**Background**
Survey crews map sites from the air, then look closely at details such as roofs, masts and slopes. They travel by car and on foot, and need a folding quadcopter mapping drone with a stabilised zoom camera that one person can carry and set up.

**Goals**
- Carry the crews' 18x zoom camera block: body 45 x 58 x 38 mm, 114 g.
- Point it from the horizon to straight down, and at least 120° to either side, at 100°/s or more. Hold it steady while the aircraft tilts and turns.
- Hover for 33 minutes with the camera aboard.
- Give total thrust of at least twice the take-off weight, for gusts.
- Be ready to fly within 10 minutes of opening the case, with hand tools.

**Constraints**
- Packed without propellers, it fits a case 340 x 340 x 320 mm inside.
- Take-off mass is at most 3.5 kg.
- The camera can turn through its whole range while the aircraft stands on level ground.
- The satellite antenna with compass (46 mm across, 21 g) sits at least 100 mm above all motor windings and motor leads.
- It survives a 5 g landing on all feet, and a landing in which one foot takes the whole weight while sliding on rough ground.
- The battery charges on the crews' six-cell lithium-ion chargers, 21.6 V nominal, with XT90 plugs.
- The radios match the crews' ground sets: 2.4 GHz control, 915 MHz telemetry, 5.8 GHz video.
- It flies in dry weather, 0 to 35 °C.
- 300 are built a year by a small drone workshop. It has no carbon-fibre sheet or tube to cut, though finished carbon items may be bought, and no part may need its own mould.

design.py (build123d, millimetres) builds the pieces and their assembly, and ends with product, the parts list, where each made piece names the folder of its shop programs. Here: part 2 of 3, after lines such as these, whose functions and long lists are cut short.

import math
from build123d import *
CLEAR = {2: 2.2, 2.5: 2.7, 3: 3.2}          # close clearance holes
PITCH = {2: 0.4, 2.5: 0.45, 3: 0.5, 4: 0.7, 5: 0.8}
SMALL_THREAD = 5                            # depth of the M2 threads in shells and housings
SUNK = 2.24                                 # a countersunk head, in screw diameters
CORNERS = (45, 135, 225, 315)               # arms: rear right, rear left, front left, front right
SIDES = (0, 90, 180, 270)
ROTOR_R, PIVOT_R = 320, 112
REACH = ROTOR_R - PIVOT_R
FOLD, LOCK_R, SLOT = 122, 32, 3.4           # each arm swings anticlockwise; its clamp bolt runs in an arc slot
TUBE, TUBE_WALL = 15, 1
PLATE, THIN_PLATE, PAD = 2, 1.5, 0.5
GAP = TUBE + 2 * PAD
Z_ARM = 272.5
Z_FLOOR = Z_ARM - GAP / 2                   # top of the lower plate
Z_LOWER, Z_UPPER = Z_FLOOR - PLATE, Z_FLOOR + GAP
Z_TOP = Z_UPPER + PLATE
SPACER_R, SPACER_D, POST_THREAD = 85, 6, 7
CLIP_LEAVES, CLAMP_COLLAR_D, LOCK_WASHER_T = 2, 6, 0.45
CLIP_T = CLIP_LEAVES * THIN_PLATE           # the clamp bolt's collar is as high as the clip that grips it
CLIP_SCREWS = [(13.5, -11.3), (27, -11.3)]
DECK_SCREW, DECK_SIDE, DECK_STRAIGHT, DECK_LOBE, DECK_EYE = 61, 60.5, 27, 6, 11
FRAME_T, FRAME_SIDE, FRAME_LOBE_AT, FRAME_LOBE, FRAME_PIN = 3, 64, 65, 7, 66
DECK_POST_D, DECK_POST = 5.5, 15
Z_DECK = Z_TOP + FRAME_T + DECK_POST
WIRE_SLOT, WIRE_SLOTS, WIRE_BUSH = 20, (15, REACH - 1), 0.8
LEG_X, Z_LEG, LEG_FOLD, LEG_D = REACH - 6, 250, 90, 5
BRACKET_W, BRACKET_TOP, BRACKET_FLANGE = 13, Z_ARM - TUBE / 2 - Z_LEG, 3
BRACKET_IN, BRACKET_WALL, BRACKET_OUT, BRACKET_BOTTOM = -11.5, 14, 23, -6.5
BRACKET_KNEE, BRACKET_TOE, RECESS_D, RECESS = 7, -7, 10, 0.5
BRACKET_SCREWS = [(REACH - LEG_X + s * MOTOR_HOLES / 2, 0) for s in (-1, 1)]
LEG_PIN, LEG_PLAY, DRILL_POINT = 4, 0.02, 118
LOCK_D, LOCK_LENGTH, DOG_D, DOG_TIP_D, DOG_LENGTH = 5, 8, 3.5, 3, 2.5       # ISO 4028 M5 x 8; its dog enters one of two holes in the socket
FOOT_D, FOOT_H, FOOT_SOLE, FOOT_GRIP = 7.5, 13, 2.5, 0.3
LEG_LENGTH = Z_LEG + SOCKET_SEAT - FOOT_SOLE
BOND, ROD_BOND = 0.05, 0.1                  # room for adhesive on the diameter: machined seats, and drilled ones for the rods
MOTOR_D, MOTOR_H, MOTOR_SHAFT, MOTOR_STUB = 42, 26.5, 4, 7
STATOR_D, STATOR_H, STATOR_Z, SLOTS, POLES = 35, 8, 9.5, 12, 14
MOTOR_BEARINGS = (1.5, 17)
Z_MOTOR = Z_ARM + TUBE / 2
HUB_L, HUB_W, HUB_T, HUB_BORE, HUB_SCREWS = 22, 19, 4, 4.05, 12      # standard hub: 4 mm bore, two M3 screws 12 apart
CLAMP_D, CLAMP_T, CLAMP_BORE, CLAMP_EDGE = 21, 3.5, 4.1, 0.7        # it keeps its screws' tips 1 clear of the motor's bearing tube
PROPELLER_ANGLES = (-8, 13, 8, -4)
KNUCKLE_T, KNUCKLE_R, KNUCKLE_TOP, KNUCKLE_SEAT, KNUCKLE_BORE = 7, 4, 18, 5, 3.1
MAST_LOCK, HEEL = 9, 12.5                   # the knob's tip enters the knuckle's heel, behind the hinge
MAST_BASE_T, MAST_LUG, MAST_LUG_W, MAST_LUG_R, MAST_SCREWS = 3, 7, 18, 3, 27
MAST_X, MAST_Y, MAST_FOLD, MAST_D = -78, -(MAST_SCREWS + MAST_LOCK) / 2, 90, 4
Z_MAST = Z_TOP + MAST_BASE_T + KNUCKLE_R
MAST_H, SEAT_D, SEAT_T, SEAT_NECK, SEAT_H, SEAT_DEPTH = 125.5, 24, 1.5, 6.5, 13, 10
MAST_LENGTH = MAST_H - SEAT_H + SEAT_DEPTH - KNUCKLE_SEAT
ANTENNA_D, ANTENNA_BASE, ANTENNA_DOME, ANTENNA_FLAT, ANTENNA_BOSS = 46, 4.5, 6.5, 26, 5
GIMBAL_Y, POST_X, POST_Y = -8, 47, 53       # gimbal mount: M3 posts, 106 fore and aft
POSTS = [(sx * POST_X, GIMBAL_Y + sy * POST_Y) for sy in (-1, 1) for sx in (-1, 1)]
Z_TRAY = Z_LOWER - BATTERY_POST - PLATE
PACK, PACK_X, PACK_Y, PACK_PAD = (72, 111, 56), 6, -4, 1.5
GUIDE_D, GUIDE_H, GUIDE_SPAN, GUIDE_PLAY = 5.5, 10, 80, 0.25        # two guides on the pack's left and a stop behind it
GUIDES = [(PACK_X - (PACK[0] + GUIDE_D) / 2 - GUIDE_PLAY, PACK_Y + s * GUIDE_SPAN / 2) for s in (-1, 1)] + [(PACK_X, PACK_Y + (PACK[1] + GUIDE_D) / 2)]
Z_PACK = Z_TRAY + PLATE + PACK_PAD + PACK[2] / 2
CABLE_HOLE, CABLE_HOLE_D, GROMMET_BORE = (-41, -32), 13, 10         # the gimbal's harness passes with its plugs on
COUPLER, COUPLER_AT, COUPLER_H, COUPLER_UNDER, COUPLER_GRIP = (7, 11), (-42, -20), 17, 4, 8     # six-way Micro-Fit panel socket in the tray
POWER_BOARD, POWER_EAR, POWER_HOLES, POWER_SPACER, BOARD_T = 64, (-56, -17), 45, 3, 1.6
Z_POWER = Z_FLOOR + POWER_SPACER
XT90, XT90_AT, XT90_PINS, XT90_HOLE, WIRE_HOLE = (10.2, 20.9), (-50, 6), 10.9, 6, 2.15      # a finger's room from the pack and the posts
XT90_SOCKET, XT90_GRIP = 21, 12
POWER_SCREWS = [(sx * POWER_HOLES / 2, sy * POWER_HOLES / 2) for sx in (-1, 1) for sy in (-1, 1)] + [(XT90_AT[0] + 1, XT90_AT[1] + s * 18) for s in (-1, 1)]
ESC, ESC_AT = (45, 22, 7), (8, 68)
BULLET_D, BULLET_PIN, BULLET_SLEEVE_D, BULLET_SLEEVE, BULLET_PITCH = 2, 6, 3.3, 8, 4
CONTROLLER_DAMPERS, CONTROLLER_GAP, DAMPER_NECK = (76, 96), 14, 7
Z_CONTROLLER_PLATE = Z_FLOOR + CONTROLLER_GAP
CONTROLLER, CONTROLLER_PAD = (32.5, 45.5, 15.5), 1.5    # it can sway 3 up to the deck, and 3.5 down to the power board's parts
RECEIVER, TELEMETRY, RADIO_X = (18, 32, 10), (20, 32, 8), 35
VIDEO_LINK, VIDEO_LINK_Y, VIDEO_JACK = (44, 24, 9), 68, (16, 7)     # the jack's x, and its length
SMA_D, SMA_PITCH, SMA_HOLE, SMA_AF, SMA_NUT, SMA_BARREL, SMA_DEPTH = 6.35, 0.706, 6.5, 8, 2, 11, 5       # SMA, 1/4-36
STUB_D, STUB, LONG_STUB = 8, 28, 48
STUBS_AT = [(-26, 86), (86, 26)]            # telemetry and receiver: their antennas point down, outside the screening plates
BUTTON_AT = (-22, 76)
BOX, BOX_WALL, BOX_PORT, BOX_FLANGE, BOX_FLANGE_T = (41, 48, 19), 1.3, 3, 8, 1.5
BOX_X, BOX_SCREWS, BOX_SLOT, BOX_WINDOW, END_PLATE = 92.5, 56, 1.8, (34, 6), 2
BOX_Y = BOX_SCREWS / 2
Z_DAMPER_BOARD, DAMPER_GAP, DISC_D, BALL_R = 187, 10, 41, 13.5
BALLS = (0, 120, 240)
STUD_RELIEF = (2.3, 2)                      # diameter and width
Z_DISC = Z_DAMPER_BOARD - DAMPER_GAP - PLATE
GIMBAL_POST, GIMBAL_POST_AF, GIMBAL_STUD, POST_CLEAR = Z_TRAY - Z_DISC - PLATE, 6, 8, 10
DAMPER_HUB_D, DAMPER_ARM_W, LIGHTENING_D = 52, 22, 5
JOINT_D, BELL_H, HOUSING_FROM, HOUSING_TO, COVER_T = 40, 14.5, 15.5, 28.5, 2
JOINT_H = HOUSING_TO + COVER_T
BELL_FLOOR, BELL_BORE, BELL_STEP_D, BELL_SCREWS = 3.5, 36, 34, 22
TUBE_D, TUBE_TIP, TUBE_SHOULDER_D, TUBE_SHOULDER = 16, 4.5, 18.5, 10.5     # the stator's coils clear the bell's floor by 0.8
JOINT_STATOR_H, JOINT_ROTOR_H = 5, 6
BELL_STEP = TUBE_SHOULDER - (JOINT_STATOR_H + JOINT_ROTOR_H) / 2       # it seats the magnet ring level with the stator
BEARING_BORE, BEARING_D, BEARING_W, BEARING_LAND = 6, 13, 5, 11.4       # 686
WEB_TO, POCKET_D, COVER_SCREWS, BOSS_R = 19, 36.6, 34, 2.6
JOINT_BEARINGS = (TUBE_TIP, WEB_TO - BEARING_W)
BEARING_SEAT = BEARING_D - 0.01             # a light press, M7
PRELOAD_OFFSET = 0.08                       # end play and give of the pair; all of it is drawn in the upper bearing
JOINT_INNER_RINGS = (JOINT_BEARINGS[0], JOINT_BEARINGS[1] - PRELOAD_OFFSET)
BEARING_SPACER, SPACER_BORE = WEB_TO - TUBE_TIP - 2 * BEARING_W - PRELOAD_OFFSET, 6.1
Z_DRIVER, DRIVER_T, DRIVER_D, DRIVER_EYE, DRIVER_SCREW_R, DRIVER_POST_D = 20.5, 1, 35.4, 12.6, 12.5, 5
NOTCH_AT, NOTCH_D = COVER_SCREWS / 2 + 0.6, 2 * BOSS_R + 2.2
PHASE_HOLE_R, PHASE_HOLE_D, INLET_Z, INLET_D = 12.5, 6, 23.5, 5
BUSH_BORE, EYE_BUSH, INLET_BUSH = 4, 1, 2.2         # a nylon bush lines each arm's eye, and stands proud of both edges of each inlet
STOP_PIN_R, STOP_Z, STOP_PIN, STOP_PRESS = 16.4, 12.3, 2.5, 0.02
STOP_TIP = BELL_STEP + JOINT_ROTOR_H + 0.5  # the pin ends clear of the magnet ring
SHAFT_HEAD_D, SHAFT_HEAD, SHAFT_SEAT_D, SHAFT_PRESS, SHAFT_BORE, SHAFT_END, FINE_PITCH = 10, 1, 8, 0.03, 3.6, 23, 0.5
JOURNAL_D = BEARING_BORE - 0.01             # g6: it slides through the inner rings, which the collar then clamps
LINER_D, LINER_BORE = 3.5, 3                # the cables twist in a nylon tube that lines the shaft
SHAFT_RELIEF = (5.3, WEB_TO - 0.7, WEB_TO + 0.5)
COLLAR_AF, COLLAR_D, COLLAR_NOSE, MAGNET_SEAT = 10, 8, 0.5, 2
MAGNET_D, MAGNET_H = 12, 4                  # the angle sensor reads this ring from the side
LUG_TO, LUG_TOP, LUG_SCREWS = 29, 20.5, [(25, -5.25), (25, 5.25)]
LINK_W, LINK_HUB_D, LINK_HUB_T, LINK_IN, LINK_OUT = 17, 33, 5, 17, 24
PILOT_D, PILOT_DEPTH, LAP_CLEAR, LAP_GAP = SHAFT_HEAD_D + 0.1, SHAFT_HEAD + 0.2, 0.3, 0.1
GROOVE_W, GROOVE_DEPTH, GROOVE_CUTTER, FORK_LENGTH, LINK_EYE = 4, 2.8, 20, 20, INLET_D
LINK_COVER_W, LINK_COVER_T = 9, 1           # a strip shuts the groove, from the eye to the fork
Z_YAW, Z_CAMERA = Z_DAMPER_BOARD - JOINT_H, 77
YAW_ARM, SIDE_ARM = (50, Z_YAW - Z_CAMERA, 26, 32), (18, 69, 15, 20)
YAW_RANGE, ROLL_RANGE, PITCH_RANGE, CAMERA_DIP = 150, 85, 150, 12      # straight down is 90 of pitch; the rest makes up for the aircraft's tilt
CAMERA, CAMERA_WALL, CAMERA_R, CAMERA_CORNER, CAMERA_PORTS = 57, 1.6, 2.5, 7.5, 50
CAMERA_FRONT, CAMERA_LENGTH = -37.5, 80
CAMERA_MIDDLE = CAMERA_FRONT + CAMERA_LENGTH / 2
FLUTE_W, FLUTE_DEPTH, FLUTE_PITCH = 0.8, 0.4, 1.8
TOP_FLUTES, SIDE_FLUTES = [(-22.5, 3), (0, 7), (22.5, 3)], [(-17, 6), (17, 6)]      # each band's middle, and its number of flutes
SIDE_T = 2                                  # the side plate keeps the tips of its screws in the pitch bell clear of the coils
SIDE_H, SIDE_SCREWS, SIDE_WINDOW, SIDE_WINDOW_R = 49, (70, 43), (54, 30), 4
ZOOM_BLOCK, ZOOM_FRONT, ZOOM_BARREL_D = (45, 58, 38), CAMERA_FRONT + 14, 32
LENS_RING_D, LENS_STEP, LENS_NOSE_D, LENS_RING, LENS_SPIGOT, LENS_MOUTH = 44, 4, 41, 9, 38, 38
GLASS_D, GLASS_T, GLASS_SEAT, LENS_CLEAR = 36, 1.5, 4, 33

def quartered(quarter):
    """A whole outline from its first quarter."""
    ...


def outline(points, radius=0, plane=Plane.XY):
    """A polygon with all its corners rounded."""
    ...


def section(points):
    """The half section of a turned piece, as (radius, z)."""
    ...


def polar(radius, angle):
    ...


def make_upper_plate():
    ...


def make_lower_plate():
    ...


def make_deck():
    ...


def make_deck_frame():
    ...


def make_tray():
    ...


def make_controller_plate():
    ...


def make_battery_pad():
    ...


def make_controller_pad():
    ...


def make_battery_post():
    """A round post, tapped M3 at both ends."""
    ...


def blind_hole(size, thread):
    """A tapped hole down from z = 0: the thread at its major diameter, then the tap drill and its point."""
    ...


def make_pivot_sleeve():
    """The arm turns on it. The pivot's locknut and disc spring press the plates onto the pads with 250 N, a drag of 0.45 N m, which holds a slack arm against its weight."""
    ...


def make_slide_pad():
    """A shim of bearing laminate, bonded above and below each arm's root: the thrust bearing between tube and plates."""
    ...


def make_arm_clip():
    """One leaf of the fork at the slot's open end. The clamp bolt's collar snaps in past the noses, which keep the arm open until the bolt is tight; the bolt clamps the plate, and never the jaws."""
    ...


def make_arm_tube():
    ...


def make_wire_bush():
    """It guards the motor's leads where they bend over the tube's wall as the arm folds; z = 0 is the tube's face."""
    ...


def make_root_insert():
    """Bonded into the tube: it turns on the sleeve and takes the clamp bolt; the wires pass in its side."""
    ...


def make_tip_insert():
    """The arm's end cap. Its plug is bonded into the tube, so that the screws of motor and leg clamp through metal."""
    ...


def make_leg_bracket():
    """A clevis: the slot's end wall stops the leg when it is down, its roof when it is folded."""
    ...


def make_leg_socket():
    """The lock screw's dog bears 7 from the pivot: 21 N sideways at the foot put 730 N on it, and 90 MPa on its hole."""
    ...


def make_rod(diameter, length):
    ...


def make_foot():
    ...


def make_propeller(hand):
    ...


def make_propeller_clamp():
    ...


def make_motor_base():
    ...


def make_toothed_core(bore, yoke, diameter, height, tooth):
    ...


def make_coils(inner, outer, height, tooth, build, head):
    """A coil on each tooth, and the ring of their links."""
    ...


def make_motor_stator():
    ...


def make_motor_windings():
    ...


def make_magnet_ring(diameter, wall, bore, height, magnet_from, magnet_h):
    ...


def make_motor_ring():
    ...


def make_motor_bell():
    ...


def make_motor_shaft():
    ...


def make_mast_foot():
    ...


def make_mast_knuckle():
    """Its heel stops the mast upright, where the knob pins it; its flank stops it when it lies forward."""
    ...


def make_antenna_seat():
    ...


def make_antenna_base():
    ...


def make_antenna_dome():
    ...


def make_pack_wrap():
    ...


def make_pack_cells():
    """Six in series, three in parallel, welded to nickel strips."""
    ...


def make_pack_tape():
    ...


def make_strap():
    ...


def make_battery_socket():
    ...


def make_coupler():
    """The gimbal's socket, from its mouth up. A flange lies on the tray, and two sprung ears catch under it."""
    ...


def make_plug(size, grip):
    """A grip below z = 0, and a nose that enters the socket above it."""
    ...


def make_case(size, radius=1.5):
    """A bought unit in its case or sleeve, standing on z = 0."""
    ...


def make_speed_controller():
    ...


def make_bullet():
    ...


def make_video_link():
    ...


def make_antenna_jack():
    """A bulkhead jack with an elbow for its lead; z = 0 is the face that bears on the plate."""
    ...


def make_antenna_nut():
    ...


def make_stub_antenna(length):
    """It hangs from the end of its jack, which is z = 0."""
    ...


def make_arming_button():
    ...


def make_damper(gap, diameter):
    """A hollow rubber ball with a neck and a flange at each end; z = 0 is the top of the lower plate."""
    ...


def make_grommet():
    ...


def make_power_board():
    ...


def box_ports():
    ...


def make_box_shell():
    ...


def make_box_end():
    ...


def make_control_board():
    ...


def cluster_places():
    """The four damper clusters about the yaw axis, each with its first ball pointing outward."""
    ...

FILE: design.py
def make_damper_board():
    with BuildPart() as board:
        with BuildSketch() as sketch:
            Circle(DAMPER_HUB_D / 2)
            with Locations(*cluster_places()):
                Circle(DISC_D / 2)
                Rectangle(math.hypot(POST_X, POST_Y) - DAMPER_HUB_D / 4, DAMPER_ARM_W, align=(Align.MAX, Align.CENTER))
            fillet([v for v in sketch.vertices() if len([e for e in sketch.edges().filter_by(GeomType.LINE) if e.distance_to(v) < 0.01]) == 1], 4)
            with Locations(*cluster_places()):
                Circle(POST_CLEAR / 2, mode=Mode.SUBTRACT)
                with PolarLocations(BALL_R, len(BALLS)):
                    Circle(DAMPER_NECK / 2, mode=Mode.SUBTRACT)
                with PolarLocations(BALL_R, len(BALLS), 60):
                    Circle(LIGHTENING_D / 2, mode=Mode.SUBTRACT)
            with PolarLocations(COVER_SCREWS / 2, 4, 45):
                Circle(CLEAR[2] / 2, mode=Mode.SUBTRACT)
        extrude(amount=PLATE)
    return board.part


def make_damper_disc():
    with BuildPart() as disc:
        Cylinder(DISC_D / 2, PLATE, align=(Align.CENTER, Align.CENTER, Align.MIN))
        Hole(CLEAR[3] / 2)
        with PolarLocations(BALL_R, len(BALLS)):
            Hole(DAMPER_NECK / 2)
        with PolarLocations(BALL_R, len(BALLS), 60):
            Hole(LIGHTENING_D / 2)
    return disc.part


def make_gimbal_post():
    top, neck, run_out = GIMBAL_POST + GIMBAL_STUD, STUD_RELIEF[0] / 2, GIMBAL_POST + STUD_RELIEF[1]
    with BuildPart() as post:
        with BuildSketch():
            RegularPolygon(GIMBAL_POST_AF / 2, 6, major_radius=False)
        extrude(amount=GIMBAL_POST)
        revolve(section([(0, GIMBAL_POST), (neck, GIMBAL_POST), (neck, run_out), (1.5, run_out), (1.5, top - 0.4), (1.1, top), (0, top)]))
        with Locations(-Plane.XY):
            add(blind_hole(3, POST_THREAD), mode=Mode.SUBTRACT)
    return post.part


def housing_pocket():
    with BuildSketch() as pocket:
        Circle(POCKET_D / 2)
        with PolarLocations(COVER_SCREWS / 2, 4, 45):
            Circle(BOSS_R, mode=Mode.SUBTRACT)
        fillet([v for v in pocket.vertices() if abs(math.hypot(v.X, v.Y) - POCKET_D / 2) < 0.01 and abs(v.Y) > 1], 1.6)
    return pocket.sketch


def make_joint_housing():
    low, high = JOINT_BEARINGS
    with BuildPart() as housing:
        with BuildSketch(Plane.XY.offset(HOUSING_FROM)) as lug:
            Circle(JOINT_D / 2)
            Rectangle(LUG_TO, LINK_W, align=(Align.MIN, Align.CENTER))
            fillet([v for v in lug.vertices() if 0 < v.X < JOINT_D / 2 - 0.1], 3.2)
        extrude(amount=LUG_TOP - HOUSING_FROM)
        revolve(section([(0, TUBE_TIP), (TUBE_D / 2 - 0.3, TUBE_TIP), (TUBE_D / 2, TUBE_TIP + 0.3), (TUBE_D / 2, TUBE_SHOULDER), (TUBE_SHOULDER_D / 2, TUBE_SHOULDER),
                         (TUBE_SHOULDER_D / 2, HOUSING_FROM), (JOINT_D / 2, HOUSING_FROM), (JOINT_D / 2, HOUSING_TO), (0, HOUSING_TO)]))
        extrude(Plane.XY.offset(WEB_TO) * housing_pocket(), amount=JOINT_H, mode=Mode.SUBTRACT)
        with Locations((0, 0, WEB_TO)), GridLocations(0, 2 * DRIVER_SCREW_R, 1, 2):
            Cylinder(DRIVER_POST_D / 2, Z_DRIVER - WEB_TO, align=(Align.CENTER, Align.CENTER, Align.MIN))
            Hole(2 / 2)
        seat, land = BEARING_SEAT / 2, BEARING_LAND / 2
        revolve(section([(0, low), (seat + 0.3, low), (seat, low + 0.3), (seat, low + BEARING_W), (land, low + BEARING_W), (land, high), (seat, high),
                         (seat, WEB_TO - 0.3), (seat + 0.3, WEB_TO), (0, WEB_TO)]), mode=Mode.SUBTRACT)
        with Locations((0, 0, HOUSING_TO)), PolarLocations(COVER_SCREWS / 2, 4, 45):
            add(blind_hole(2, SMALL_THREAD), mode=Mode.SUBTRACT)
        with Locations(*LUG_SCREWS):
            Hole(2.5 / 2)
        with Locations((STOP_PIN_R, 0)):
            Hole((STOP_PIN - STOP_PRESS) / 2)
        with Locations((-PHASE_HOLE_R, 0)):
            Hole(PHASE_HOLE_D / 2)
        with Locations(Plane((JOINT_D / 2, 0, INLET_Z), z_dir=(1, 0, 0))):
            Hole(INLET_D / 2, 3)
    return housing.part


def bell_section():
    bore, seat = BELL_BORE / 2, SHAFT_SEAT_D / 2
    return [(seat, BELL_FLOOR), (seat, 0), (JOINT_D / 2 - 0.4, 0), (JOINT_D / 2, 0.4), (JOINT_D / 2, BELL_H), (bore + 0.3, BELL_H), (bore, BELL_H - 0.3),
            (bore, BELL_STEP), (BELL_STEP_D / 2, BELL_STEP), (BELL_STEP_D / 2, BELL_FLOOR)]


def make_joint_bell():
    with BuildPart() as bell:
        revolve(section(bell_section()))
        with PolarLocations(BELL_SCREWS / 2, 4, 45):
            Hole(2.5 / 2)
        with Locations(Plane((-JOINT_D / 2, 0, STOP_Z), z_dir=(-1, 0, 0))):
            Hole(2 / 2, 3)
    return bell.part


def make_joint_shaft():
    seat, r, (relief, start, end) = (SHAFT_SEAT_D + SHAFT_PRESS) / 2, BEARING_BORE / 2, SHAFT_RELIEF
    with BuildPart() as shaft:
        revolve(section([(0, -SHAFT_HEAD), (SHAFT_HEAD_D / 2 - 0.3, -SHAFT_HEAD), (SHAFT_HEAD_D / 2, 0.3 - SHAFT_HEAD), (SHAFT_HEAD_D / 2, 0), (seat, 0), (seat, TUBE_TIP - 0.3),
                         (seat - 0.3, TUBE_TIP), (JOURNAL_D / 2, TUBE_TIP), (JOURNAL_D / 2, start), (relief / 2, start), (relief / 2, end), (r, end), (r, SHAFT_END - 0.4), (r - 0.4, SHAFT_END), (0, SHAFT_END)]))
        Hole(SHAFT_BORE / 2)
    return shaft.part


def make_bearing_spacer():
    """Lapped to the length of its housing's land, less the offsets of both inner rings gauged under 10 N, which preloads the bearings."""
    return make_ring(SPACER_BORE, COLLAR_D, BEARING_SPACER)


def make_joint_collar():
    """Screwed onto the shaft, it clamps both inner rings on their spacer and carries the angle sensor's magnet."""
    with BuildPart() as collar:
        with BuildSketch(Plane.XY.offset(WEB_TO + COLLAR_NOSE)):
            RegularPolygon(COLLAR_AF / 2, 6, major_radius=False)
        extrude(amount=SHAFT_END - MAGNET_SEAT - WEB_TO - COLLAR_NOSE)
        with Locations((0, 0, WEB_TO)):
            Cylinder(COLLAR_D / 2, SHAFT_END - WEB_TO, align=(Align.CENTER, Align.CENTER, Align.MIN))
            Hole(BEARING_BORE / 2)
    return collar.part


def make_joint_cover():
    with BuildPart() as cover:
        Cylinder(JOINT_D / 2, COVER_T, align=(Align.CENTER, Align.CENTER, Align.MIN))
        with Locations((0, 0, COVER_T)), PolarLocations(COVER_SCREWS / 2, 4, 45):
            CounterSinkHole(CLEAR[2] / 2, SUNK, counter_sink_angle=90)
    return cover.part


def make_driver_board():
    with BuildPart() as board:
        with BuildSketch():
            Circle(DRIVER_D / 2)
            with PolarLocations(NOTCH_AT, 4, 45):
                Circle(NOTCH_D / 2, mode=Mode.SUBTRACT)
            Circle(DRIVER_EYE / 2, mode=Mode.SUBTRACT)
        extrude(amount=DRIVER_T)
        with GridLocations(0, 2 * DRIVER_SCREW_R, 1, 2):
            Hole(CLEAR[2] / 2)
    return board.part


def make_joint_stator():
    with BuildPart() as stator:
        add(make_toothed_core(TUBE_D + BOND, 19, 30.4, JOINT_STATOR_H, 1.8))
        add(make_coils(10, 13.8, JOINT_STATOR_H, 1.8, 1.2, 1.2))
    return stator.part


def make_joint_rotor():
    return make_magnet_ring(BELL_BORE - BOND, 1.2, 31, JOINT_ROTOR_H, (JOINT_ROTOR_H - JOINT_STATOR_H) / 2, JOINT_STATOR_H)


def link_groove(sizes):
    """Where the centre of the disc cutter runs along the inside of an arm, as (x, z): from the hub, round the bend, to the lap."""
    face, drop, inner, _ = sizes
    x, z, bend = face + LINK_IN + GROOVE_DEPTH - GROOVE_CUTTER / 2, GROOVE_DEPTH - LINK_HUB_T - GROOVE_CUTTER / 2, inner + GROOVE_DEPTH - GROOVE_CUTTER / 2
    return [(LINK_EYE, z), (x - bend, z), (x, z - bend), (x, LUG_TO - drop)], bend


def make_link(sizes):
    """A gimbal arm: a hub on one joint's bell, a bend, and a lap on the next joint's lug. The cables lie in a groove on its inside."""
    face, drop, inner, outer = sizes
    shoulder, tip = LUG_TO + LAP_GAP - drop, JOINT_D / 2 + LAP_CLEAR - drop
    side = [(0, 0), (face + LINK_OUT, 0), (face + LINK_OUT, tip), (face + LUG_TOP, tip), (face + LUG_TOP, shoulder), (face + LINK_IN, shoulder), (face + LINK_IN, -LINK_HUB_T), (0, -LINK_HUB_T)]
    path, bend = link_groove(sizes)
    with BuildPart() as link:
        extrude(outline(side, plane=Plane.XZ), amount=LINK_W / 2, both=True)
        across = lambda x, z: link.edges().filter_by(Axis.Y).sort_by_distance((x, 0, z))[0]
        fillet(across(face + LINK_IN, -LINK_HUB_T), inner)
        fillet(across(face + LINK_OUT, 0), outer)
        Cylinder(LINK_HUB_D / 2, LINK_HUB_T, align=(Align.CENTER, Align.CENTER, Align.MAX))
        fillet([e for e in link.edges().filter_by(Axis.Z) if 0 < e.center().X < LINK_HUB_D / 2 - 0.1], 4.2)
        with BuildSketch(Plane.XZ) as groove:
            with Locations((path[0][0], path[0][1] + GROOVE_CUTTER / 2)):
                Rectangle(path[-1][0] + GROOVE_CUTTER / 2 - path[0][0], path[0][1] + GROOVE_CUTTER / 2 - path[-1][1], align=(Align.MIN, Align.MAX))
            fillet(groove.vertices().group_by(Axis.X)[-1].sort_by(Axis.Y)[-1], bend + GROOVE_CUTTER / 2)
            with Locations(path[0]):
                Circle(GROOVE_CUTTER / 2)
        extrude(amount=GROOVE_W / 2, both=True, mode=Mode.SUBTRACT)
        with BuildSketch(Plane.YZ.offset(face + LINK_OUT)):
            with Locations((0, tip)):
                SlotOverall(2 * FORK_LENGTH, GROOVE_W, rotation=90)
            with Locations(*[(y, x - drop) for x, y in LUG_SCREWS]):
                Circle(CLEAR[2.5] / 2)
        extrude(amount=LINK_IN - LINK_OUT, mode=Mode.SUBTRACT)
        CounterBoreHole(LINK_EYE / 2, PILOT_D / 2, PILOT_DEPTH, LINK_HUB_T)
        with PolarLocations(BELL_SCREWS / 2, 4, 45):
            Hole(CLEAR[2.5] / 2, LINK_HUB_T)
    return link.part


def make_yaw_arm():
    return make_link(YAW_ARM)


def make_side_arm():
    return make_link(SIDE_ARM)


def make_link_cover(sizes):
    """Bonded along the inside of an arm, over the cables."""
    face, drop, inner, _ = sizes
    x, z, start, end, t = face + LINK_IN, -LINK_HUB_T, -LINK_EYE, JOINT_D / 2 - drop + FORK_LENGTH - 2, LINK_COVER_T
    with BuildPart() as cover:
        with BuildSketch(Plane.XZ) as side:
            Polygon((start, z - t), (x - t, z - t), (x - t, end), (x, end), (x, z), (start, z), align=None)
            for under in (0, t):
                fillet(side.vertices().sort_by_distance((x - under, z - under, 0))[0], inner - under)
        extrude(amount=LINK_COVER_W / 2, both=True)
    return cover.part


def make_yaw_arm_cover():
    return make_link_cover(YAW_ARM)


def make_side_arm_cover():
    return make_link_cover(SIDE_ARM)


def camera_outside():
    """The extrusion's outside, fluted on the top, the underside and the left."""
    with BuildSketch() as outside:
        RectangleRounded(CAMERA, CAMERA, CAMERA_R)
        for turn, bands in ((0, TOP_FLUTES), (90, SIDE_FLUTES), (180, TOP_FLUTES)):
            for middle, count in bands:
                with Locations(Rot(Z=turn) * Pos(middle, CAMERA / 2)), GridLocations(FLUTE_PITCH, 0, count, 1):
                    Rectangle(FLUTE_W, 2 * FLUTE_DEPTH, mode=Mode.SUBTRACT)
    return outside.sketch


def side_screws():
    """The corner screws of the camera's side plate, as (y, z)."""
    return [(CAMERA_MIDDLE + sy * SIDE_SCREWS[0] / 2, sz * SIDE_SCREWS[1] / 2) for sy in (-1, 1) for sz in (-1, 1)]


def camera_room():
    wall = CAMERA / 2 - CAMERA_WALL
    return quartered([(wall, wall - CAMERA_CORNER), (wall - CAMERA_CORNER, wall)])


def camera_ports():
    return [(sx * CAMERA_PORTS / 2, sz * CAMERA_PORTS / 2) for sx in (-1, 1) for sz in (-1, 1)]


def make_camera_shell():
    """The screws of the left wall hold the zoom block. The side plate covers the window in the right wall."""
    with BuildPart() as shell:
        with BuildSketch(Plane.XZ.offset(-CAMERA_FRONT)):
            add(camera_outside())
            add(outline(camera_room()), mode=Mode.SUBTRACT)
        extrude(amount=-CAMERA_LENGTH)
        for y, way in ((CAMERA_FRONT, -1), (CAMERA_FRONT + CAMERA_LENGTH, 1)):
            with Locations(Plane((0, y, 0), x_dir=(1, 0, 0), z_dir=(0, way, 0))), Locations(*camera_ports()):
                add(blind_hole(2, SMALL_THREAD), mode=Mode.SUBTRACT)
        with BuildSketch(Plane.YZ.offset(CAMERA / 2)):
            with Locations((CAMERA_MIDDLE, 0)):
                RectangleRounded(*SIDE_WINDOW, SIDE_WINDOW_R)
        extrude(amount=-CAMERA_WALL, mode=Mode.SUBTRACT)
        with Locations(Plane.YZ.offset(CAMERA / 2)), Locations(*side_screws()):
            Hole(2 / 2, CAMERA_CORNER)
        with Locations(Plane.YZ), PolarLocations(BELL_SCREWS / 2, 4, 45):
            Hole(CLEAR[2.5] / 2)
    return shell.part


def make_camera_side():
    """It is screwed to the pitch bell first, and then takes the shell."""
    with BuildPart() as plate:
        with BuildSketch():
            with Locations((CAMERA_MIDDLE, 0)):
                RectangleRounded(CAMERA_LENGTH, SIDE_H, 1)
            Circle(PILOT_D / 2, mode=Mode.SUBTRACT)
            with PolarLocations(BELL_SCREWS / 2, 4, 45):
                Circle(CLEAR[2.5] / 2, mode=Mode.SUBTRACT)
        extrude(amount=SIDE_T)
        with Locations((0, 0, SIDE_T)), Locations(*side_screws()):
            CounterSinkHole(CLEAR[2] / 2, SUNK, counter_sink_angle=90)
    return plate.part


def make_camera_plate(opening):
    with BuildPart() as plate:
        with BuildSketch():
            RectangleRounded(CAMERA, CAMERA, CAMERA_R)
            if opening:
                Circle(opening / 2, mode=Mode.SUBTRACT)
        extrude(amount=END_PLATE)
        with Locations((0, 0, END_PLATE)), Locations(*camera_ports()):
            CounterSinkHole(CLEAR[2] / 2, SUNK, counter_sink_angle=90)
    return plate.part


def make_camera_front():
    return make_camera_plate(LENS_SPIGOT + 0.2)


def make_camera_back():
    return make_camera_plate(0)


def lens_ring_section():
    seat = (GLASS_D + 0.2) / 2
    return [(LENS_CLEAR / 2, -END_PLATE), (LENS_SPIGOT / 2 - 0.3, -END_PLATE), (LENS_SPIGOT / 2, 0.3 - END_PLATE), (LENS_SPIGOT / 2, 0), (LENS_RING_D / 2, 0), (LENS_RING_D / 2, LENS_STEP - 0.5),
            (LENS_RING_D / 2 - 0.5, LENS_STEP), (LENS_NOSE_D / 2, LENS_STEP), (LENS_NOSE_D / 2, LENS_RING - 0.5), (LENS_NOSE_D / 2 - 0.5, LENS_RING),
            (LENS_MOUTH / 2, LENS_RING), (LENS_MOUTH / 2, GLASS_SEAT + 2), (seat, GLASS_SEAT + 2), (seat, GLASS_SEAT), (LENS_CLEAR / 2, GLASS_SEAT)]


def make_lens_ring():
    with BuildPart() as ring:
        revolve(section(lens_ring_section()))
    return ring.part


def make_zoom_block():
    left = CAMERA_WALL - CAMERA / 2
    with BuildPart() as block:
        with Locations((left, ZOOM_FRONT, 0)):
            Box(*ZOOM_BLOCK, align=(Align.MIN, Align.MIN, Align.CENTER))
        with BuildSketch(Plane.XZ.offset(-ZOOM_FRONT)):
            Circle(ZOOM_BARREL_D / 2)
        extrude(amount=ZOOM_FRONT - CAMERA_FRONT - 1)
        with Locations(Plane((left, 0, 0), x_dir=(0, 1, 0), z_dir=(-1, 0, 0))), PolarLocations(BELL_SCREWS / 2, 4, 45):
            Hole(2.5 / 2, 5)
    return block.part


# ================================================================ standard parts
def make_ring(bore, diameter, height):
    """A washer, spacer, ring magnet or bearing ring."""
    with BuildPart() as ring:
        Cylinder(diameter / 2, height, align=(Align.CENTER, Align.CENTER, Align.MIN))
        Hole(bore / 2)
    return ring.part


def make_screw(kind, size, length):
    """ISO 4762 cap, ISO 7380 button, ISO 10642 countersunk, ISO 4026 set screw or ISO 4017 hexagon bolt."""
    r, tip = size / 2, 0.12 * size
    cap, button = {2: 1.9, 2.5: 2.25, 3: 2.75}.get(size, 0), {2.5: 2.35, 3: 2.85}.get(size, 0)
    head, key = {"cap": ([(r, 0), (cap, 0), (cap, 0.9 * size), (cap - 0.08 * size, size)], 0.8 * size),
                 "button": ([(r, 0), (button, 0), (button, 0.08 * size), (0.9 * button, 0.24 * size), (0.7 * button, 0.42 * size), (0.45 * button, 0.55 * size)], 0.62 * size),
                 "sunk": ([(r, r - SUNK * r), (SUNK * r, 0)], 0.65 * size), "set": ([(r, 0)], 0.5 * size), "hexagon": ([(r, 0)], 0)}[kind]
    top = head[-1][1]
    with BuildPart() as screw:
        revolve(section([(0, -length), (r - tip, -length), (r, tip - length), *head, (0, top)]))
        with BuildSketch(Plane.XY.offset(top)):
            RegularPolygon((key or 5.5) / 2, 6, major_radius=False)
        extrude(amount=-0.4 * size if key else 2, mode=Mode.SUBTRACT if key else Mode.ADD)
    return screw.part


def make_shoulder_screw():
    """ISO 7379, 4 x 12, M3."""
    r, length = (LEG_PIN - 0.02) / 2, BRACKET_W - 2 * RECESS
    with BuildPart() as screw:
        revolve(section([(0, -length - 7), (1.2, -length - 7), (1.5, -length - 6.7), (1.5, -length), (r, -length), (r, 0), (3.5, 0), (3.5, 2.7), (3.2, 3), (0, 3)]))
        with BuildSketch(Plane.XY.offset(3)):
            RegularPolygon(1, 6, major_radius=False)
        extrude(amount=-1.5, mode=Mode.SUBTRACT)
    return screw.part


def make_locknut():
    """ISO 10511 M3, with its nylon ring."""
    with BuildPart() as nut:
        with BuildSketch():
            RegularPolygon(5.5 / 2, 6, major_radius=False)
        extrude(amount=2.4)
        revolve(section([(0, 2.4), (2.6, 2.4), (2.2, 4), (0, 4)]))
        Hole(3 / 2)
    return nut.part


def make_thumb_screw():
    """DIN 464, M3 x 10."""
    with BuildPart() as screw:  # its knurl is left out
        revolve(section([(0, -10), (1.1, -10), (1.5, -9.6), (1.5, 0), (3, 0), (3, 5), (6, 5), (6, 7.2), (5.7, 7.5), (0, 7.5)]))
    return screw.part


def make_lock_screw():
    """ISO 4028, with a dog point."""
    r, dog, shoulder = LOCK_D / 2, (DOG_D - 0.05) / 2, DOG_LENGTH - LOCK_LENGTH
    with BuildPart() as screw:
        revolve(section([(0, -LOCK_LENGTH), (DOG_TIP_D / 2, -LOCK_LENGTH), (dog, 0.25 - LOCK_LENGTH), (dog, shoulder), (r, shoulder + r - dog), (r, 0), (0, 0)]))
        with BuildSketch():
            RegularPolygon(r / 2, 6, major_radius=False)
        extrude(amount=-2, mode=Mode.SUBTRACT)
    return screw.part


def make_standoff(diameter, length):
    """Round, and tapped M3 right through."""
    with BuildPart() as standoff:
        Cylinder(diameter / 2, length, align=(Align.CENTER, Align.CENTER, Align.MIN))
        chamfer(standoff.edges().filter_by(GeomType.CIRCLE), 0.3)
        Hole(3 / 2)
    return standoff.part


def make_dowel(diameter, length):
    with BuildPart() as dowel:
        Cylinder(diameter / 2, length, align=(Align.CENTER, Align.CENTER, Align.MIN))
        chamfer(dowel.edges().filter_by(GeomType.CIRCLE), 0.2)
    return dowel.part


# ================================================================ places
OVER = Rot(X=180)                           # turns a screw or nut upside down
ARMS = [Rot(Z=a) * Pos(PIVOT_R, 0, 0) for a in CORNERS]
LEGS = [arm * Pos(LEG_X, 0, Z_LEG) for arm in ARMS]
MOTORS = [arm * Pos(REACH, 0, Z_MOTOR) for arm in ARMS]
ROTORS = [Pos(motor.position) * Rot(Z=a) for motor, a in zip(MOTORS, PROPELLER_ANGLES)]
SPACERS = [Pos(*polar(SPACER_R, a)) for a in SIDES]
DECK_POSTS = [Pos(sx * DECK_SCREW, sy * DECK_SCREW) for sx in (-1, 1) for sy in (-1, 1)]
BULLETS = [Rot(Z=a) * Pos(ESC_AT[0] + ESC[0] / 2, ESC_AT[1] + s * BULLET_PITCH, Z_FLOOR + ESC[2] / 2) * Rot(Y=90) for a in SIDES for s in (-1, 0, 1)]
MAST = Pos(MAST_X, MAST_Y, Z_MAST)
CONTROL_BOX = Pos(BOX_X, BOX_Y, Z_TOP)
BOX_ENDS = [CONTROL_BOX * Location(Plane((way * BOX[0] / 2, 0, 0), x_dir=(0, way, 0), z_dir=(way, 0, 0))) for way in (1, -1)]
CLUSTERS = [Pos(0, GIMBAL_Y) * place for place in cluster_places()]


def next_joint(sizes):
    return Location(Plane((sizes[0], 0, -sizes[1]), x_dir=(0, 0, 1), z_dir=(1, 0, 0)))


YAW = Pos(0, GIMBAL_Y, Z_YAW) * Rot(Z=90)
ROLL = YAW * next_joint(YAW_ARM)
SIDE = ROLL * Rot(Z=90)
PITCH_JOINT = SIDE * next_joint(SIDE_ARM)
HOUSINGS = [YAW, ROLL, PITCH_JOINT]
BELLS = [YAW, ROLL, PITCH_JOINT * Rot(Z=CAMERA_DIP)]
LENS = Pos(PITCH_JOINT.position) * Pos(-CAMERA / 2 - SIDE_T, 0, 0) * Rot(X=CAMERA_DIP)
CAMERA_SIDE = LENS * Location(Plane.YZ.offset(CAMERA / 2))
CAMERA_ENDS = [LENS * Pos(0, CAMERA_FRONT, 0) * Rot(X=90), LENS * Pos(0, CAMERA_FRONT + CAMERA_LENGTH, 0) * Rot(X=-90)]
ON_BELL = [Pos(*polar(BELL_SCREWS / 2, a)) for a in CORNERS]
ON_COVER = [Pos(*polar(COVER_SCREWS / 2, a)) for a in CORNERS]

if __name__ == "__main__":
    cap_m3x8, cap_m3x10, button_m3x8, button_m3x10 = (make_screw(kind, 3, length) for kind in ("cap", "button") for length in (8, 10))
    button_m25x5, button_m25x8, sunk_m2x6 = make_screw("button", 2.5, 5), make_screw("button", 2.5, 8), make_screw("sunk", 2, 6)
    pivot_screw, clamp_bolt, motor_screw = make_screw("cap", 3, 25), make_screw("hexagon", 3, 30), make_screw("button", 3, 22)
    propeller_screw, lock_screw, stop_screw = make_screw("sunk", 3, 12), make_lock_screw(), make_screw("set", 2, 4)
    yaw_screw, driver_screw, shoulder_screw = make_screw("cap", 2, 8), make_screw("cap", 2, 5), make_shoulder_screw()
    button_m3x12, locknut, washer, board_spacer = make_screw("button", 3, 12), make_locknut(), make_ring(3.2, 7, 0.5), make_ring(3.2, 6, POWER_SPACER)
    spacer, deck_post, battery_post, sleeve = make_standoff(SPACER_D, GAP), make_standoff(DECK_POST_D, DECK_POST), make_battery_post(), make_pivot_sleeve()
    guide, button_m3x6, sunk_m2x5 = make_standoff(GUIDE_D, GUIDE_H), make_screw("button", 3, 6), make_screw("sunk", 2, 5)
    clamp_collar, wire_bush, bullet = make_ring(3.2, CLAMP_COLLAR_D, CLIP_T), make_wire_bush(), make_bullet()
    disc_spring, lock_washer = make_ring(3.2, 8, 0.5), make_ring(3.2, 5.5, LOCK_WASHER_T)       # both are coned when free, and drawn flat
    jack, jack_nut, stub = make_antenna_jack(), make_antenna_nut(), make_stub_antenna(STUB)
    slide_pad, clip, tube, root_insert, tip_insert = make_slide_pad(), make_arm_clip(), make_arm_tube(), make_root_insert(), make_tip_insert()
    bracket, socket, leg, foot = make_leg_bracket(), make_leg_socket(), make_rod(LEG_D, LEG_LENGTH), make_foot()
    motor_base, motor_stator, motor_windings = make_motor_base(), make_motor_stator(), make_motor_windings()
    motor_bell, motor_ring, motor_shaft = make_motor_bell(), make_motor_ring(), make_motor_shaft()
    outer_684, inner_684 = make_ring(5.8, 9, 4), make_ring(4, 5.6, 4)
    outer_686, inner_686 = make_ring(8.4, BEARING_D, BEARING_W), make_ring(BEARING_BORE, 8.2, BEARING_W)
    propeller_ccw, propeller_cw, propeller_clamp = make_propeller(1), make_propeller(-1), make_propeller_clamp()
    esc, controller_damper, gimbal_damper = make_speed_controller(), make_damper(CONTROLLER_GAP, 12), make_damper(DAMPER_GAP, 15)
    box_end, disc, gimbal_post = make_box_end(), make_damper_disc(), make_gimbal_post()
    housing, bell, shaft, collar, cover = make_joint_housing(), make_joint_bell(), make_joint_shaft(), make_joint_collar(), make_joint_cover()
    driver, stator, rotor, bearing_spacer = make_driver_board(), make_joint_stator(), make_joint_rotor(), make_bearing_spacer()
    magnet, stop_pin = make_ring(COLLAR_D + BOND, MAGNET_D, MAGNET_H), make_dowel(STOP_PIN, 8)
    eye_bush, inlet_bush = (make_ring(BUSH_BORE, INLET_D - BOND, length) for length in (EYE_BUSH, INLET_BUSH))
    liner = make_ring(LINER_BORE, LINER_D, SHAFT_HEAD + SHAFT_END)
    z_radio, z_clip, pack = Z_CONTROLLER_PLATE + PLATE, Z_TOP + CLIP_T, Pos(PACK_X, PACK_Y, Z_PACK)

    z_battery_plug, z_coupler, zoom_side = Z_POWER - XT90_SOCKET, Z_TRAY - COUPLER_UNDER, CAMERA_WALL - CAMERA / 2 + ZOOM_BLOCK[0]
    cheek = BRACKET_W / 2 - RECESS

    assembly = Compound(children=[
        Pos(Z=Z_LOWER) * make_lower_plate(),  # Lower plate-1
        Pos(Z=Z_UPPER) * make_upper_plate(),  # Upper plate-1
        *[at * Pos(Z=Z_FLOOR) * spacer for at in SPACERS],  # Plate spacer
        *[at * Pos(Z=Z_LOWER) * OVER * button_m3x8 for at in SPACERS],  # Lower plate screw
        *[at * Pos(Z=Z_TOP) * button_m3x8 for at in SPACERS[1::2]],  # Upper plate screw
        Pos(Z=Z_TOP) * make_deck_frame(),  # Deck frame-1
        *[at * Pos(Z=Z_TOP + FRAME_T) * deck_post for at in DECK_POSTS],  # Deck post
        *[at * Pos(Z=Z_UPPER) * OVER * button_m3x10 for at in DECK_POSTS],  # Deck post screw
        Pos(Z=Z_DECK) * make_deck(),  # Deck-1
        *[at * Pos(Z=Z_DECK + THIN_PLATE) * cap_m3x8 for at in DECK_POSTS],  # Deck screw

        *[arm * Pos(Z=Z_FLOOR) * sleeve for arm in ARMS],  # Pivot sleeve
        *[arm * Pos(Z=Z_TOP) * disc_spring for arm in ARMS],  # Pivot washer
        *[arm * Pos(Z=Z_TOP + 0.5) * pivot_screw for arm in ARMS],  # Pivot screw
        *[arm * Pos(Z=Z_LOWER) * OVER * locknut for arm in ARMS],  # Pivot nut
        *[arm * Pos(Z=Z_TOP + leaf * THIN_PLATE) * clip for leaf in range(CLIP_LEAVES) for arm in ARMS],  # Arm clip
        *[arm * Pos(x, y, z_clip) * button_m3x10 for arm in ARMS for x, y in CLIP_SCREWS],  # Clip screw
        *[arm * Pos(x, y, Z_UPPER) * OVER * locknut for arm in ARMS for x, y in CLIP_SCREWS],  # Clip nut
        *[arm * Pos(Z=z) * slide_pad for z in (Z_FLOOR, Z_MOTOR) for arm in ARMS],  # Slide pad
        *[arm * Pos(LOCK_R, 0, Z_TOP) * clamp_collar for arm in ARMS],  # Clamp collar
        *[arm * Pos(LOCK_R, 0, z_clip) * lock_washer for arm in ARMS],  # Clamp washer
        *[arm * Pos(LOCK_R, 0, z_clip + LOCK_WASHER_T) * clamp_bolt for arm in ARMS],  # Clamp bolt
        *[arm * Pos(Z=Z_ARM) * tube for arm in ARMS],  # Arm tube
        *[arm * Pos(Z=Z_ARM) * root_insert for arm in ARMS],  # Root insert
        *[arm * Pos(Z=Z_ARM) * tip_insert for arm in ARMS],  # Tip insert
        *[arm * Pos(WIRE_SLOTS[0], TUBE / 2, Z_ARM) * Rot(X=-90) * wire_bush for arm in ARMS],  # Wire bush

        *[at * bracket for at in LEGS],  # Leg bracket
        *[at * Pos(x, y, BRACKET_TOP - BRACKET_FLANGE) * OVER * motor_screw for at in LEGS for x, y in BRACKET_SCREWS],  # Motor screw
        *[at * Pos(Y=-cheek) * Rot(X=90) * shoulder_screw for at in LEGS],  # Leg pivot
        *[at * Pos(Y=cheek) * Rot(X=-90) * washer for at in LEGS],  # Leg washer
        *[at * Pos(Y=cheek + 0.5) * Rot(X=-90) * locknut for at in LEGS],  # Leg nut
        *[at * Pos(X=BRACKET_WALL) * Rot(Y=90) * lock_screw for at in LEGS],  # Leg lock screw
        *[at * socket for at in LEGS],  # Leg socket
        *[at * Pos(Z=FOOT_SOLE - Z_LEG) * leg for at in LEGS],  # Leg
        *[at * Pos(Z=-Z_LEG) * foot for at in LEGS[:2]],  # Rear foot
        *[at * Pos(Z=-Z_LEG) * foot for at in LEGS[2:]],  # Front foot

        *[at * motor_base for at in MOTORS],  # Motor base
        *[at * Pos(Z=STATOR_Z) * motor_stator for at in MOTORS],  # Motor stator
        *[at * Pos(Z=STATOR_Z) * motor_windings for at in MOTORS],  # Motor windings
        *[at * Pos(Z=z) * outer_684 for at in MOTORS for z in MOTOR_BEARINGS],  # Motor bearing outer ring
        *[at * Pos(Z=z) * inner_684 for at in ROTORS for z in MOTOR_BEARINGS],  # Motor bearing inner ring
        *[at * motor_shaft for at in ROTORS],  # Motor shaft
        *[at * Pos(Z=STATOR_Z - 2) * motor_ring for at in ROTORS],  # Motor magnet ring
        *[at * motor_bell for at in ROTORS],  # Motor bell
        *[at * Pos(Z=MOTOR_H) * propeller_ccw for at in ROTORS[::2]],  # Propeller CCW
        *[at * Pos(Z=MOTOR_H) * propeller_cw for at in ROTORS[1::2]],  # Propeller CW
        *[at * Pos(Z=MOTOR_H + HUB_T) * propeller_clamp for at in ROTORS],  # Propeller clamp
        *[at * Pos(s * HUB_SCREWS / 2, 0, MOTOR_H + HUB_T + CLAMP_T) * propeller_screw for at in ROTORS for s in (-1, 1)],  # Propeller screw

        MAST * make_mast_foot(),  # Mast foot-1
        *[Pos(-SPACER_R, y, Z_TOP + MAST_BASE_T) * cap_m3x10 for y in (0, -MAST_SCREWS)],  # Mast foot screw
        Pos(-SPACER_R, -MAST_SCREWS, Z_UPPER) * OVER * locknut,  # Mast foot nut-1
        MAST * Pos(X=KNUCKLE_T / 2) * Rot(Y=90) * washer,  # Mast wave washer-1
        MAST * Pos(X=KNUCKLE_T / 2 + 0.5) * Rot(Y=90) * make_screw("cap", 3, 20),  # Mast pivot-1
        MAST * Pos(X=-KNUCKLE_T / 2 - MAST_LUG) * Rot(Y=-90) * locknut,  # Mast pivot nut-1
        MAST * Pos(-KNUCKLE_T / 2 - MAST_LUG, MAST_LOCK) * Rot(Y=-90) * make_thumb_screw(),  # Mast knob-1
        MAST * make_mast_knuckle(),  # Mast knuckle-1
        MAST * Pos(Z=KNUCKLE_SEAT) * make_rod(MAST_D, MAST_LENGTH),  # Mast rod-1
        MAST * Pos(Z=MAST_H - SEAT_H) * make_antenna_seat(),  # Antenna seat-1
        MAST * Pos(Z=MAST_H) * make_antenna_base(),  # Antenna base-1
        MAST * Pos(Z=MAST_H + ANTENNA_BASE) * make_antenna_dome(),  # Antenna dome-1

        *[Pos(x, y, Z_FLOOR) * board_spacer for x, y in POWER_SCREWS],  # Board spacer
        Pos(Z=Z_POWER) * make_power_board(),  # Power board-1
        *[Pos(x, y, Z_LOWER) * OVER * button_m3x12 for x, y in POWER_SCREWS],  # Power board screw
        *[Pos(x, y, Z_POWER + BOARD_T) * locknut for x, y in POWER_SCREWS],  # Power board nut
        Pos(*XT90_AT, Z_POWER) * make_battery_socket(),  # Battery socket-1
        Pos(*XT90_AT, z_battery_plug) * make_plug(XT90, XT90_GRIP),  # Battery plug-1
        *[Rot(Z=a) * Pos(*ESC_AT, Z_FLOOR) * esc for a in SIDES],  # Speed controller
        *[at * bullet for at in BULLETS],  # Motor plug
        *[Pos(Z=Z_FLOOR) * at * controller_damper for at in GridLocations(*CONTROLLER_DAMPERS, 2, 2)],  # Controller damper
        Pos(Z=Z_CONTROLLER_PLATE) * make_controller_plate(),  # Controller plate-1
        Pos(Z=z_radio) * make_controller_pad(),  # Controller pad-1
        Pos(Z=z_radio + CONTROLLER_PAD) * make_case(CONTROLLER),  # Flight controller-1
        Pos(RADIO_X, 0, z_radio) * make_case(RECEIVER, 1),  # Receiver-1
        Pos(-RADIO_X, 0, z_radio) * make_case(TELEMETRY, 1),  # Telemetry radio-1
        Pos(0, VIDEO_LINK_Y, Z_LOWER) * OVER * make_video_link(),  # Video link-1
        *[Pos(x, y, Z_FLOOR) * jack for x, y in STUBS_AT],  # Antenna jack
        *[Pos(x, y, Z_LOWER) * OVER * jack_nut for x, y in STUBS_AT],  # Antenna jack nut
        Pos(*STUBS_AT[0], Z_FLOOR - SMA_BARREL) * make_stub_antenna(LONG_STUB),  # Telemetry antenna-1
        Pos(*STUBS_AT[1], Z_FLOOR - SMA_BARREL) * stub,  # Receiver antenna-1
        Pos(VIDEO_JACK[0], VIDEO_LINK_Y, Z_LOWER - VIDEO_LINK[2] - VIDEO_JACK[1]) * stub,  # Video antenna-1
        Pos(*BUTTON_AT, Z_TOP) * make_arming_button(),  # Arming button-1
        CONTROL_BOX * make_box_shell(),  # Control box shell-1
        CONTROL_BOX * Pos(Z=2 * BOX_PORT) * make_control_board(),  # Control board-1
        *[at * box_end for at in BOX_ENDS],  # Control box end
        *[at * Pos(y, z, END_PLATE) * sunk_m2x6 for at in BOX_ENDS for y, z in box_ports()],  # Control box end screw
        *[Pos(SPACER_R, y, Z_TOP + BOX_FLANGE_T) * button_m3x8 for y in (0, BOX_SCREWS)],  # Control box screw
        Pos(SPACER_R, BOX_SCREWS, Z_UPPER) * OVER * locknut,  # Control box nut-1

        *[Pos(x, y, Z_TRAY + PLATE) * battery_post for x, y in POSTS],  # Battery post
        *[Pos(x, y, Z_FLOOR) * button_m3x8 for x, y in POSTS],  # Battery post screw
        Pos(Z=Z_TRAY) * make_tray(),  # Battery tray-1
        Pos(PACK_X, PACK_Y, Z_TRAY + PLATE) * make_battery_pad(),  # Battery pad-1
        *[Pos(x, y, Z_TRAY + PLATE) * guide for x, y in GUIDES],  # Battery guide
        *[Pos(x, y, Z_TRAY) * OVER * button_m3x6 for x, y in GUIDES],  # Battery guide screw
        Pos(*CABLE_HOLE, Z_LOWER) * make_grommet(),  # Grommet-1
        Pos(*COUPLER_AT, z_coupler) * make_coupler(),  # Gimbal socket-1
        Pos(*COUPLER_AT, z_coupler) * make_plug(COUPLER, COUPLER_GRIP),  # Gimbal plug-1
        pack * make_pack_wrap(),  # Battery wrap-1
        pack * make_pack_cells(),  # Battery cells-1
        pack * make_pack_tape(),  # Battery tape-1
        pack * make_strap(),  # Battery strap-1

        *[Pos(x, y, Z_DISC + PLATE) * gimbal_post for x, y in POSTS],  # Gimbal post
        *[at * Pos(Z=Z_DISC) * disc for at in CLUSTERS],  # Damper disc
        *[at * Pos(Z=Z_DISC) * OVER * button_m3x8 for at in CLUSTERS],  # Damper disc screw
        *[at * Pos(*polar(BALL_R, a), Z_DISC + PLATE) * gimbal_damper for at in CLUSTERS for a in BALLS],  # Gimbal damper
        Pos(0, GIMBAL_Y, Z_DAMPER_BOARD) * make_damper_board(),  # Damper board-1
        *[YAW * at * Pos(Z=JOINT_H + PLATE) * yaw_screw for at in ON_COVER],  # Yaw screw
        *[at * housing for at in HOUSINGS],  # Joint housing
        *[at * Pos(Z=TUBE_SHOULDER - JOINT_STATOR_H) * stator for at in HOUSINGS],  # Joint stator
        *[at * Pos(Z=z) * outer_686 for at in HOUSINGS for z in JOINT_BEARINGS],  # Joint bearing outer ring
        *[at * Pos(STOP_PIN_R, 0, STOP_TIP) * stop_pin for at in HOUSINGS],  # Stop pin
        *[at * Pos(POCKET_D / 2 - 0.3, 0, INLET_Z) * Rot(Y=90) * inlet_bush for at in HOUSINGS],  # Inlet bush
        *[at * Pos(Z=Z_DRIVER) * driver for at in HOUSINGS],  # Driver board
        *[at * Pos(0, s * DRIVER_SCREW_R, Z_DRIVER + DRIVER_T) * driver_screw for at in HOUSINGS for s in (-1, 1)],  # Driver board screw
        *[at * Pos(Z=HOUSING_TO) * cover for at in HOUSINGS],  # Joint cover
        *[joint * at * Pos(Z=JOINT_H) * sunk_m2x6 for joint in HOUSINGS[1:] for at in ON_COVER],  # Cover screw
        *[at * bell for at in BELLS],  # Joint bell
        *[at * Pos(Z=BELL_STEP) * rotor for at in BELLS],  # Joint rotor
        *[at * shaft for at in BELLS],  # Joint shaft
        *[at * Pos(Z=-SHAFT_HEAD) * liner for at in BELLS],  # Shaft liner
        *[at * Pos(Z=z) * inner_686 for at in BELLS for z in JOINT_INNER_RINGS],  # Joint bearing inner ring
        *[at * Pos(Z=TUBE_TIP + BEARING_W) * bearing_spacer for at in BELLS],  # Bearing spacer
        *[at * Pos(Z=-PRELOAD_OFFSET) * collar for at in BELLS],  # Joint collar
        *[at * Pos(Z=SHAFT_END - MAGNET_SEAT - PRELOAD_OFFSET) * magnet for at in BELLS],  # Sensor magnet
        *[at * Pos(-JOINT_D / 2, 0, STOP_Z) * Rot(Y=-90) * stop_screw for at in BELLS],  # Stop screw
        YAW * make_yaw_arm(),  # Yaw arm-1
        SIDE * make_side_arm(),  # Side arm-1
        YAW * make_yaw_arm_cover(),  # Yaw arm cover-1
        SIDE * make_side_arm_cover(),  # Side arm cover-1
        *[link * Pos(Z=-PILOT_DEPTH - EYE_BUSH) * eye_bush for link in (YAW, SIDE)],  # Eye bush
        *[link * at * Pos(Z=-LINK_HUB_T) * OVER * button_m25x8 for link in (YAW, SIDE) for at in ON_BELL],  # Hub screw
        *[at * Pos(x, y, LINK_OUT) * button_m25x8 for at in HOUSINGS[1:] for x, y in LUG_SCREWS],  # Lug screw

        LENS * make_camera_shell(),  # Camera shell-1
        CAMERA_SIDE * make_camera_side(),  # Camera side-1
        *[CAMERA_SIDE * Pos(y, z, SIDE_T) * sunk_m2x5 for y, z in side_screws()],  # Camera side screw
        *[BELLS[2] * at * Pos(Z=-SIDE_T) * OVER * button_m25x5 for at in ON_BELL],  # Pitch screw
        LENS * make_zoom_block(),  # Zoom block-1
        CAMERA_ENDS[0] * Pos(Z=-1) * make_rod(30, 2),  # Zoom lens-1
        *[BELLS[2] * at * Pos(Z=-SIDE_T - CAMERA) * OVER * button_m25x5 for at in ON_BELL],  # Zoom block screw
        LENS * Pos(zoom_side, ZOOM_FRONT + 46, 0) * Rot(Y=90) * make_case((16, 14, 3), 0.5),  # Inertial sensor-1
        CAMERA_ENDS[0] * make_camera_front(),  # Camera front-1
        CAMERA_ENDS[1] * make_camera_back(),  # Camera back-1
        *[end * Pos(x, y, END_PLATE) * sunk_m2x6 for end in CAMERA_ENDS for x, y in camera_ports()],  # Camera screw
        CAMERA_ENDS[0] * Pos(Z=END_PLATE) * make_lens_ring(),  # Lens ring-1
        CAMERA_ENDS[0] * Pos(Z=END_PLATE + GLASS_SEAT) * make_rod(GLASS_D, GLASS_T),  # Window glass-1
    ])

    # ------------------------------------------------------------ product
    CARBON, BLACK, RUBBER = "#353939 plastic", "black anodised", "black rubber"
    LAMINATE, ALUMINIUM = "phenolic laminate", "aluminium 6061-T6"
    FOUR, THREE = (1, 2, 3, 4), (1, 2, 3)
    AXES = ("yaw", "roll", "pitch")

    def made(material, finish, *names, **more):
        return {name: {"folder": name.lower().replace(" ", "_"), "material": material, "finish": finish, **more} for name in names}

    def bought(what, *names, **more):
        return {name: {"bought": what, **more} for name in names}

    def thread(size, start, end, male=False, pitch=None):
        return {"male": male, "d": size, "pitch": pitch or PITCH[size], "from": list(start), "to": list(end)}

    def standoff(name, diameter, length):
        return bought(f"round aluminium standoff M3 x {length:g}, {diameter:g} across", name, material="aluminium", finish=BLACK, threads=[thread(3, (0, 0, 0), (0, 0, length))])

    def sma(start, end, male=False):
        return [thread(SMA_D, start, end, male, SMA_PITCH)]

    def copies(name, count, group=1):
        """The copies of one arm, joint or other group, which has count of them."""
        return [f"{name}-{(group - 1) * count + k + 1}" for k in range(count)]

    def each(k, *names):
        return [f"{name}-{k}" for name in names]

    def point(place, *at):
        return [round(v, 3) for v in (place * Pos(*at)).position]

    def way(place, *along):
        return [round(v, 5) for v in ((place * Pos(*along)).position - place.position).normalized()]

    def put(what, direction=None, travel=30, **more):
        step = {"put": [what] if isinstance(what, str) else what, **more}
        return {**step, "from": list(direction), "travel": travel} if direction else step

    UP, DOWN = (0, 0, 1), (0, 0, -1)
    MOTOR, BATTERY = "brushless outrunner motor 3508, 380 rpm/V, 22.2 V 16 A 405 W", "lithium-ion battery pack 6S3P of 30 A 18650 cells, 21.6 V 9 Ah 90 A, with protection and thermistor"
    ANTENNA, GIMBAL_MOTOR, ZOOM = "satellite antenna with compass 5 V 0.3 W", "frameless gimbal motor 3005, 12 V 0.6 A", "zoom camera block 18x 1080p, 12 V 2.5 W"
    steel = {"finish": "blackened steel"}
    pieces = {
        **made(LAMINATE, CARBON, "Lower plate", "Upper plate", "Deck", "Battery tray", "Controller plate", "Damper board", "Damper disc", "Arm tube"),
        **made(LAMINATE, "black plastic", "Deck frame", "Slide pad"),
        **made(ALUMINIUM, BLACK, "Battery post", "Tip insert", "Leg bracket", "Leg socket", "Propeller clamp", "Joint housing", "Joint bell", "Yaw arm", "Side arm", "Lens ring"),
        **made(ALUMINIUM, "aluminium", "Root insert", "Mast foot", "Mast knuckle", "Antenna seat"),
        **made("aluminium 5052-H32", BLACK, "Joint cover", "Camera front", "Camera back", "Camera side", "Control box end"),
        **made("aluminium 6063-T6", BLACK, "Camera shell", "Control box shell"),
        **made("stainless steel 303", "stainless steel", "Pivot sleeve", "Bearing spacer"),
        **made("stainless steel 303", "stainless steel", "Joint shaft", threads=[thread(BEARING_BORE, (0, 0, SHAFT_END), (0, 0, SHAFT_RELIEF[2]), True, FINE_PITCH)]),
        **made("brass C360", "brass", "Joint collar", threads=[thread(BEARING_BORE, (0, 0, SHAFT_END), (0, 0, WEB_TO), False, FINE_PITCH)]),
        **made("brass C360", "nickel", "Gimbal post", threads=[thread(3, (0, 0, GIMBAL_POST + GIMBAL_STUD), (0, 0, GIMBAL_POST + STUD_RELIEF[1]), True), thread(3, (0, 0, 0), (0, 0, POST_THREAD))]),
        **made("PA12", "black plastic", "Yaw arm cover", "Side arm cover"),
        **made(LAMINATE, CARBON, "Arm clip", flexible=True),
        **made("rubber EPDM", RUBBER, "Battery pad"),
        **made("foam", "grey foam", "Controller pad"),
        **made("FR4", "green plastic", "Power board", "Driver board", "Control board"),

        **bought(f"pultruded carbon fibre rod {LEG_D} x {LEG_LENGTH:g}", "Leg", material="carbon fibre", finish=CARBON, grams=7.3),
        **bought(f"pultruded carbon fibre rod {MAST_D} x {MAST_LENGTH:g}", "Mast rod", material="carbon fibre", finish=CARBON, grams=2.3),
        **bought("balanced carbon fibre propeller 15 x 5.5 inch, anticlockwise", "Propeller CCW", material="carbon fibre", finish="#1f2122 plastic", grams=21),
        **bought("balanced carbon fibre propeller 15 x 5.5 inch, clockwise", "Propeller CW", material="carbon fibre", finish="#1f2122 plastic", grams=21),
        **bought("rubber end cap for a 5 mm rod, red", "Front foot", material="rubber", finish="#d0242a rubber"),
        **bought("rubber end cap for a 5 mm rod, black", "Rear foot", material="rubber", finish=RUBBER),
        **standoff("Plate spacer", SPACER_D, GAP), **standoff("Deck post", DECK_POST_D, DECK_POST), **standoff("Battery guide", GUIDE_D, GUIDE_H),
        **bought("ISO7380 M3x6", "Battery guide screw", **steel),
        **bought("ISO7380 M3x8", "Lower plate screw", "Upper plate screw", "Control box screw", "Battery post screw", "Damper disc screw", **steel),
        **bought("ISO7380 M3x10", "Deck post screw", "Clip screw", **steel),
        **bought("ISO7380 M3x12", "Power board screw", **steel),
        **bought("ISO7380 M3x22", "Motor screw", **steel),
        **bought("ISO7380 M2.5x8", "Hub screw", "Lug screw", **steel),
        **bought("ISO7380 M2.5x5", "Pitch screw", "Zoom block screw", **steel),
        **bought("ISO4762 M3x8", "Deck screw", **steel),
        **bought("ISO4762 M3x10", "Mast foot screw"),
        **bought("ISO4762 M3x20", "Mast pivot"),
        **bought("ISO4762 M3x25", "Pivot screw"),
        **bought("ISO4762 M2x8", "Yaw screw", **steel),
        **bought("ISO4762 M2x5", "Driver board screw"),
        **bought("countersunk socket screw ISO 10642 M3x12 with nylon patch", "Propeller screw", material="steel", threads=[thread(3, (0, 0, -2), (0, 0, -12), True)], **steel),
        **bought("ISO10642 M2x5", "Camera side screw", **steel),
        **bought("ISO10642 M2x6", "Cover screw", "Camera screw", "Control box end screw", **steel),
        **bought("hexagon bolt ISO 4017 M3x30 with nylon patch", "Clamp bolt", material="stainless steel", finish="stainless steel", threads=[thread(3, (0, 0, 0), (0, 0, -30), True)]),
        **bought("ribbed conical lock washer M3, 3.2 x 5.5 x 0.45", "Clamp washer", material="spring steel", **steel),
        **bought("stainless steel spacer 3.2 x 6 x 3", "Clamp collar", material="stainless steel", finish="stainless steel"),
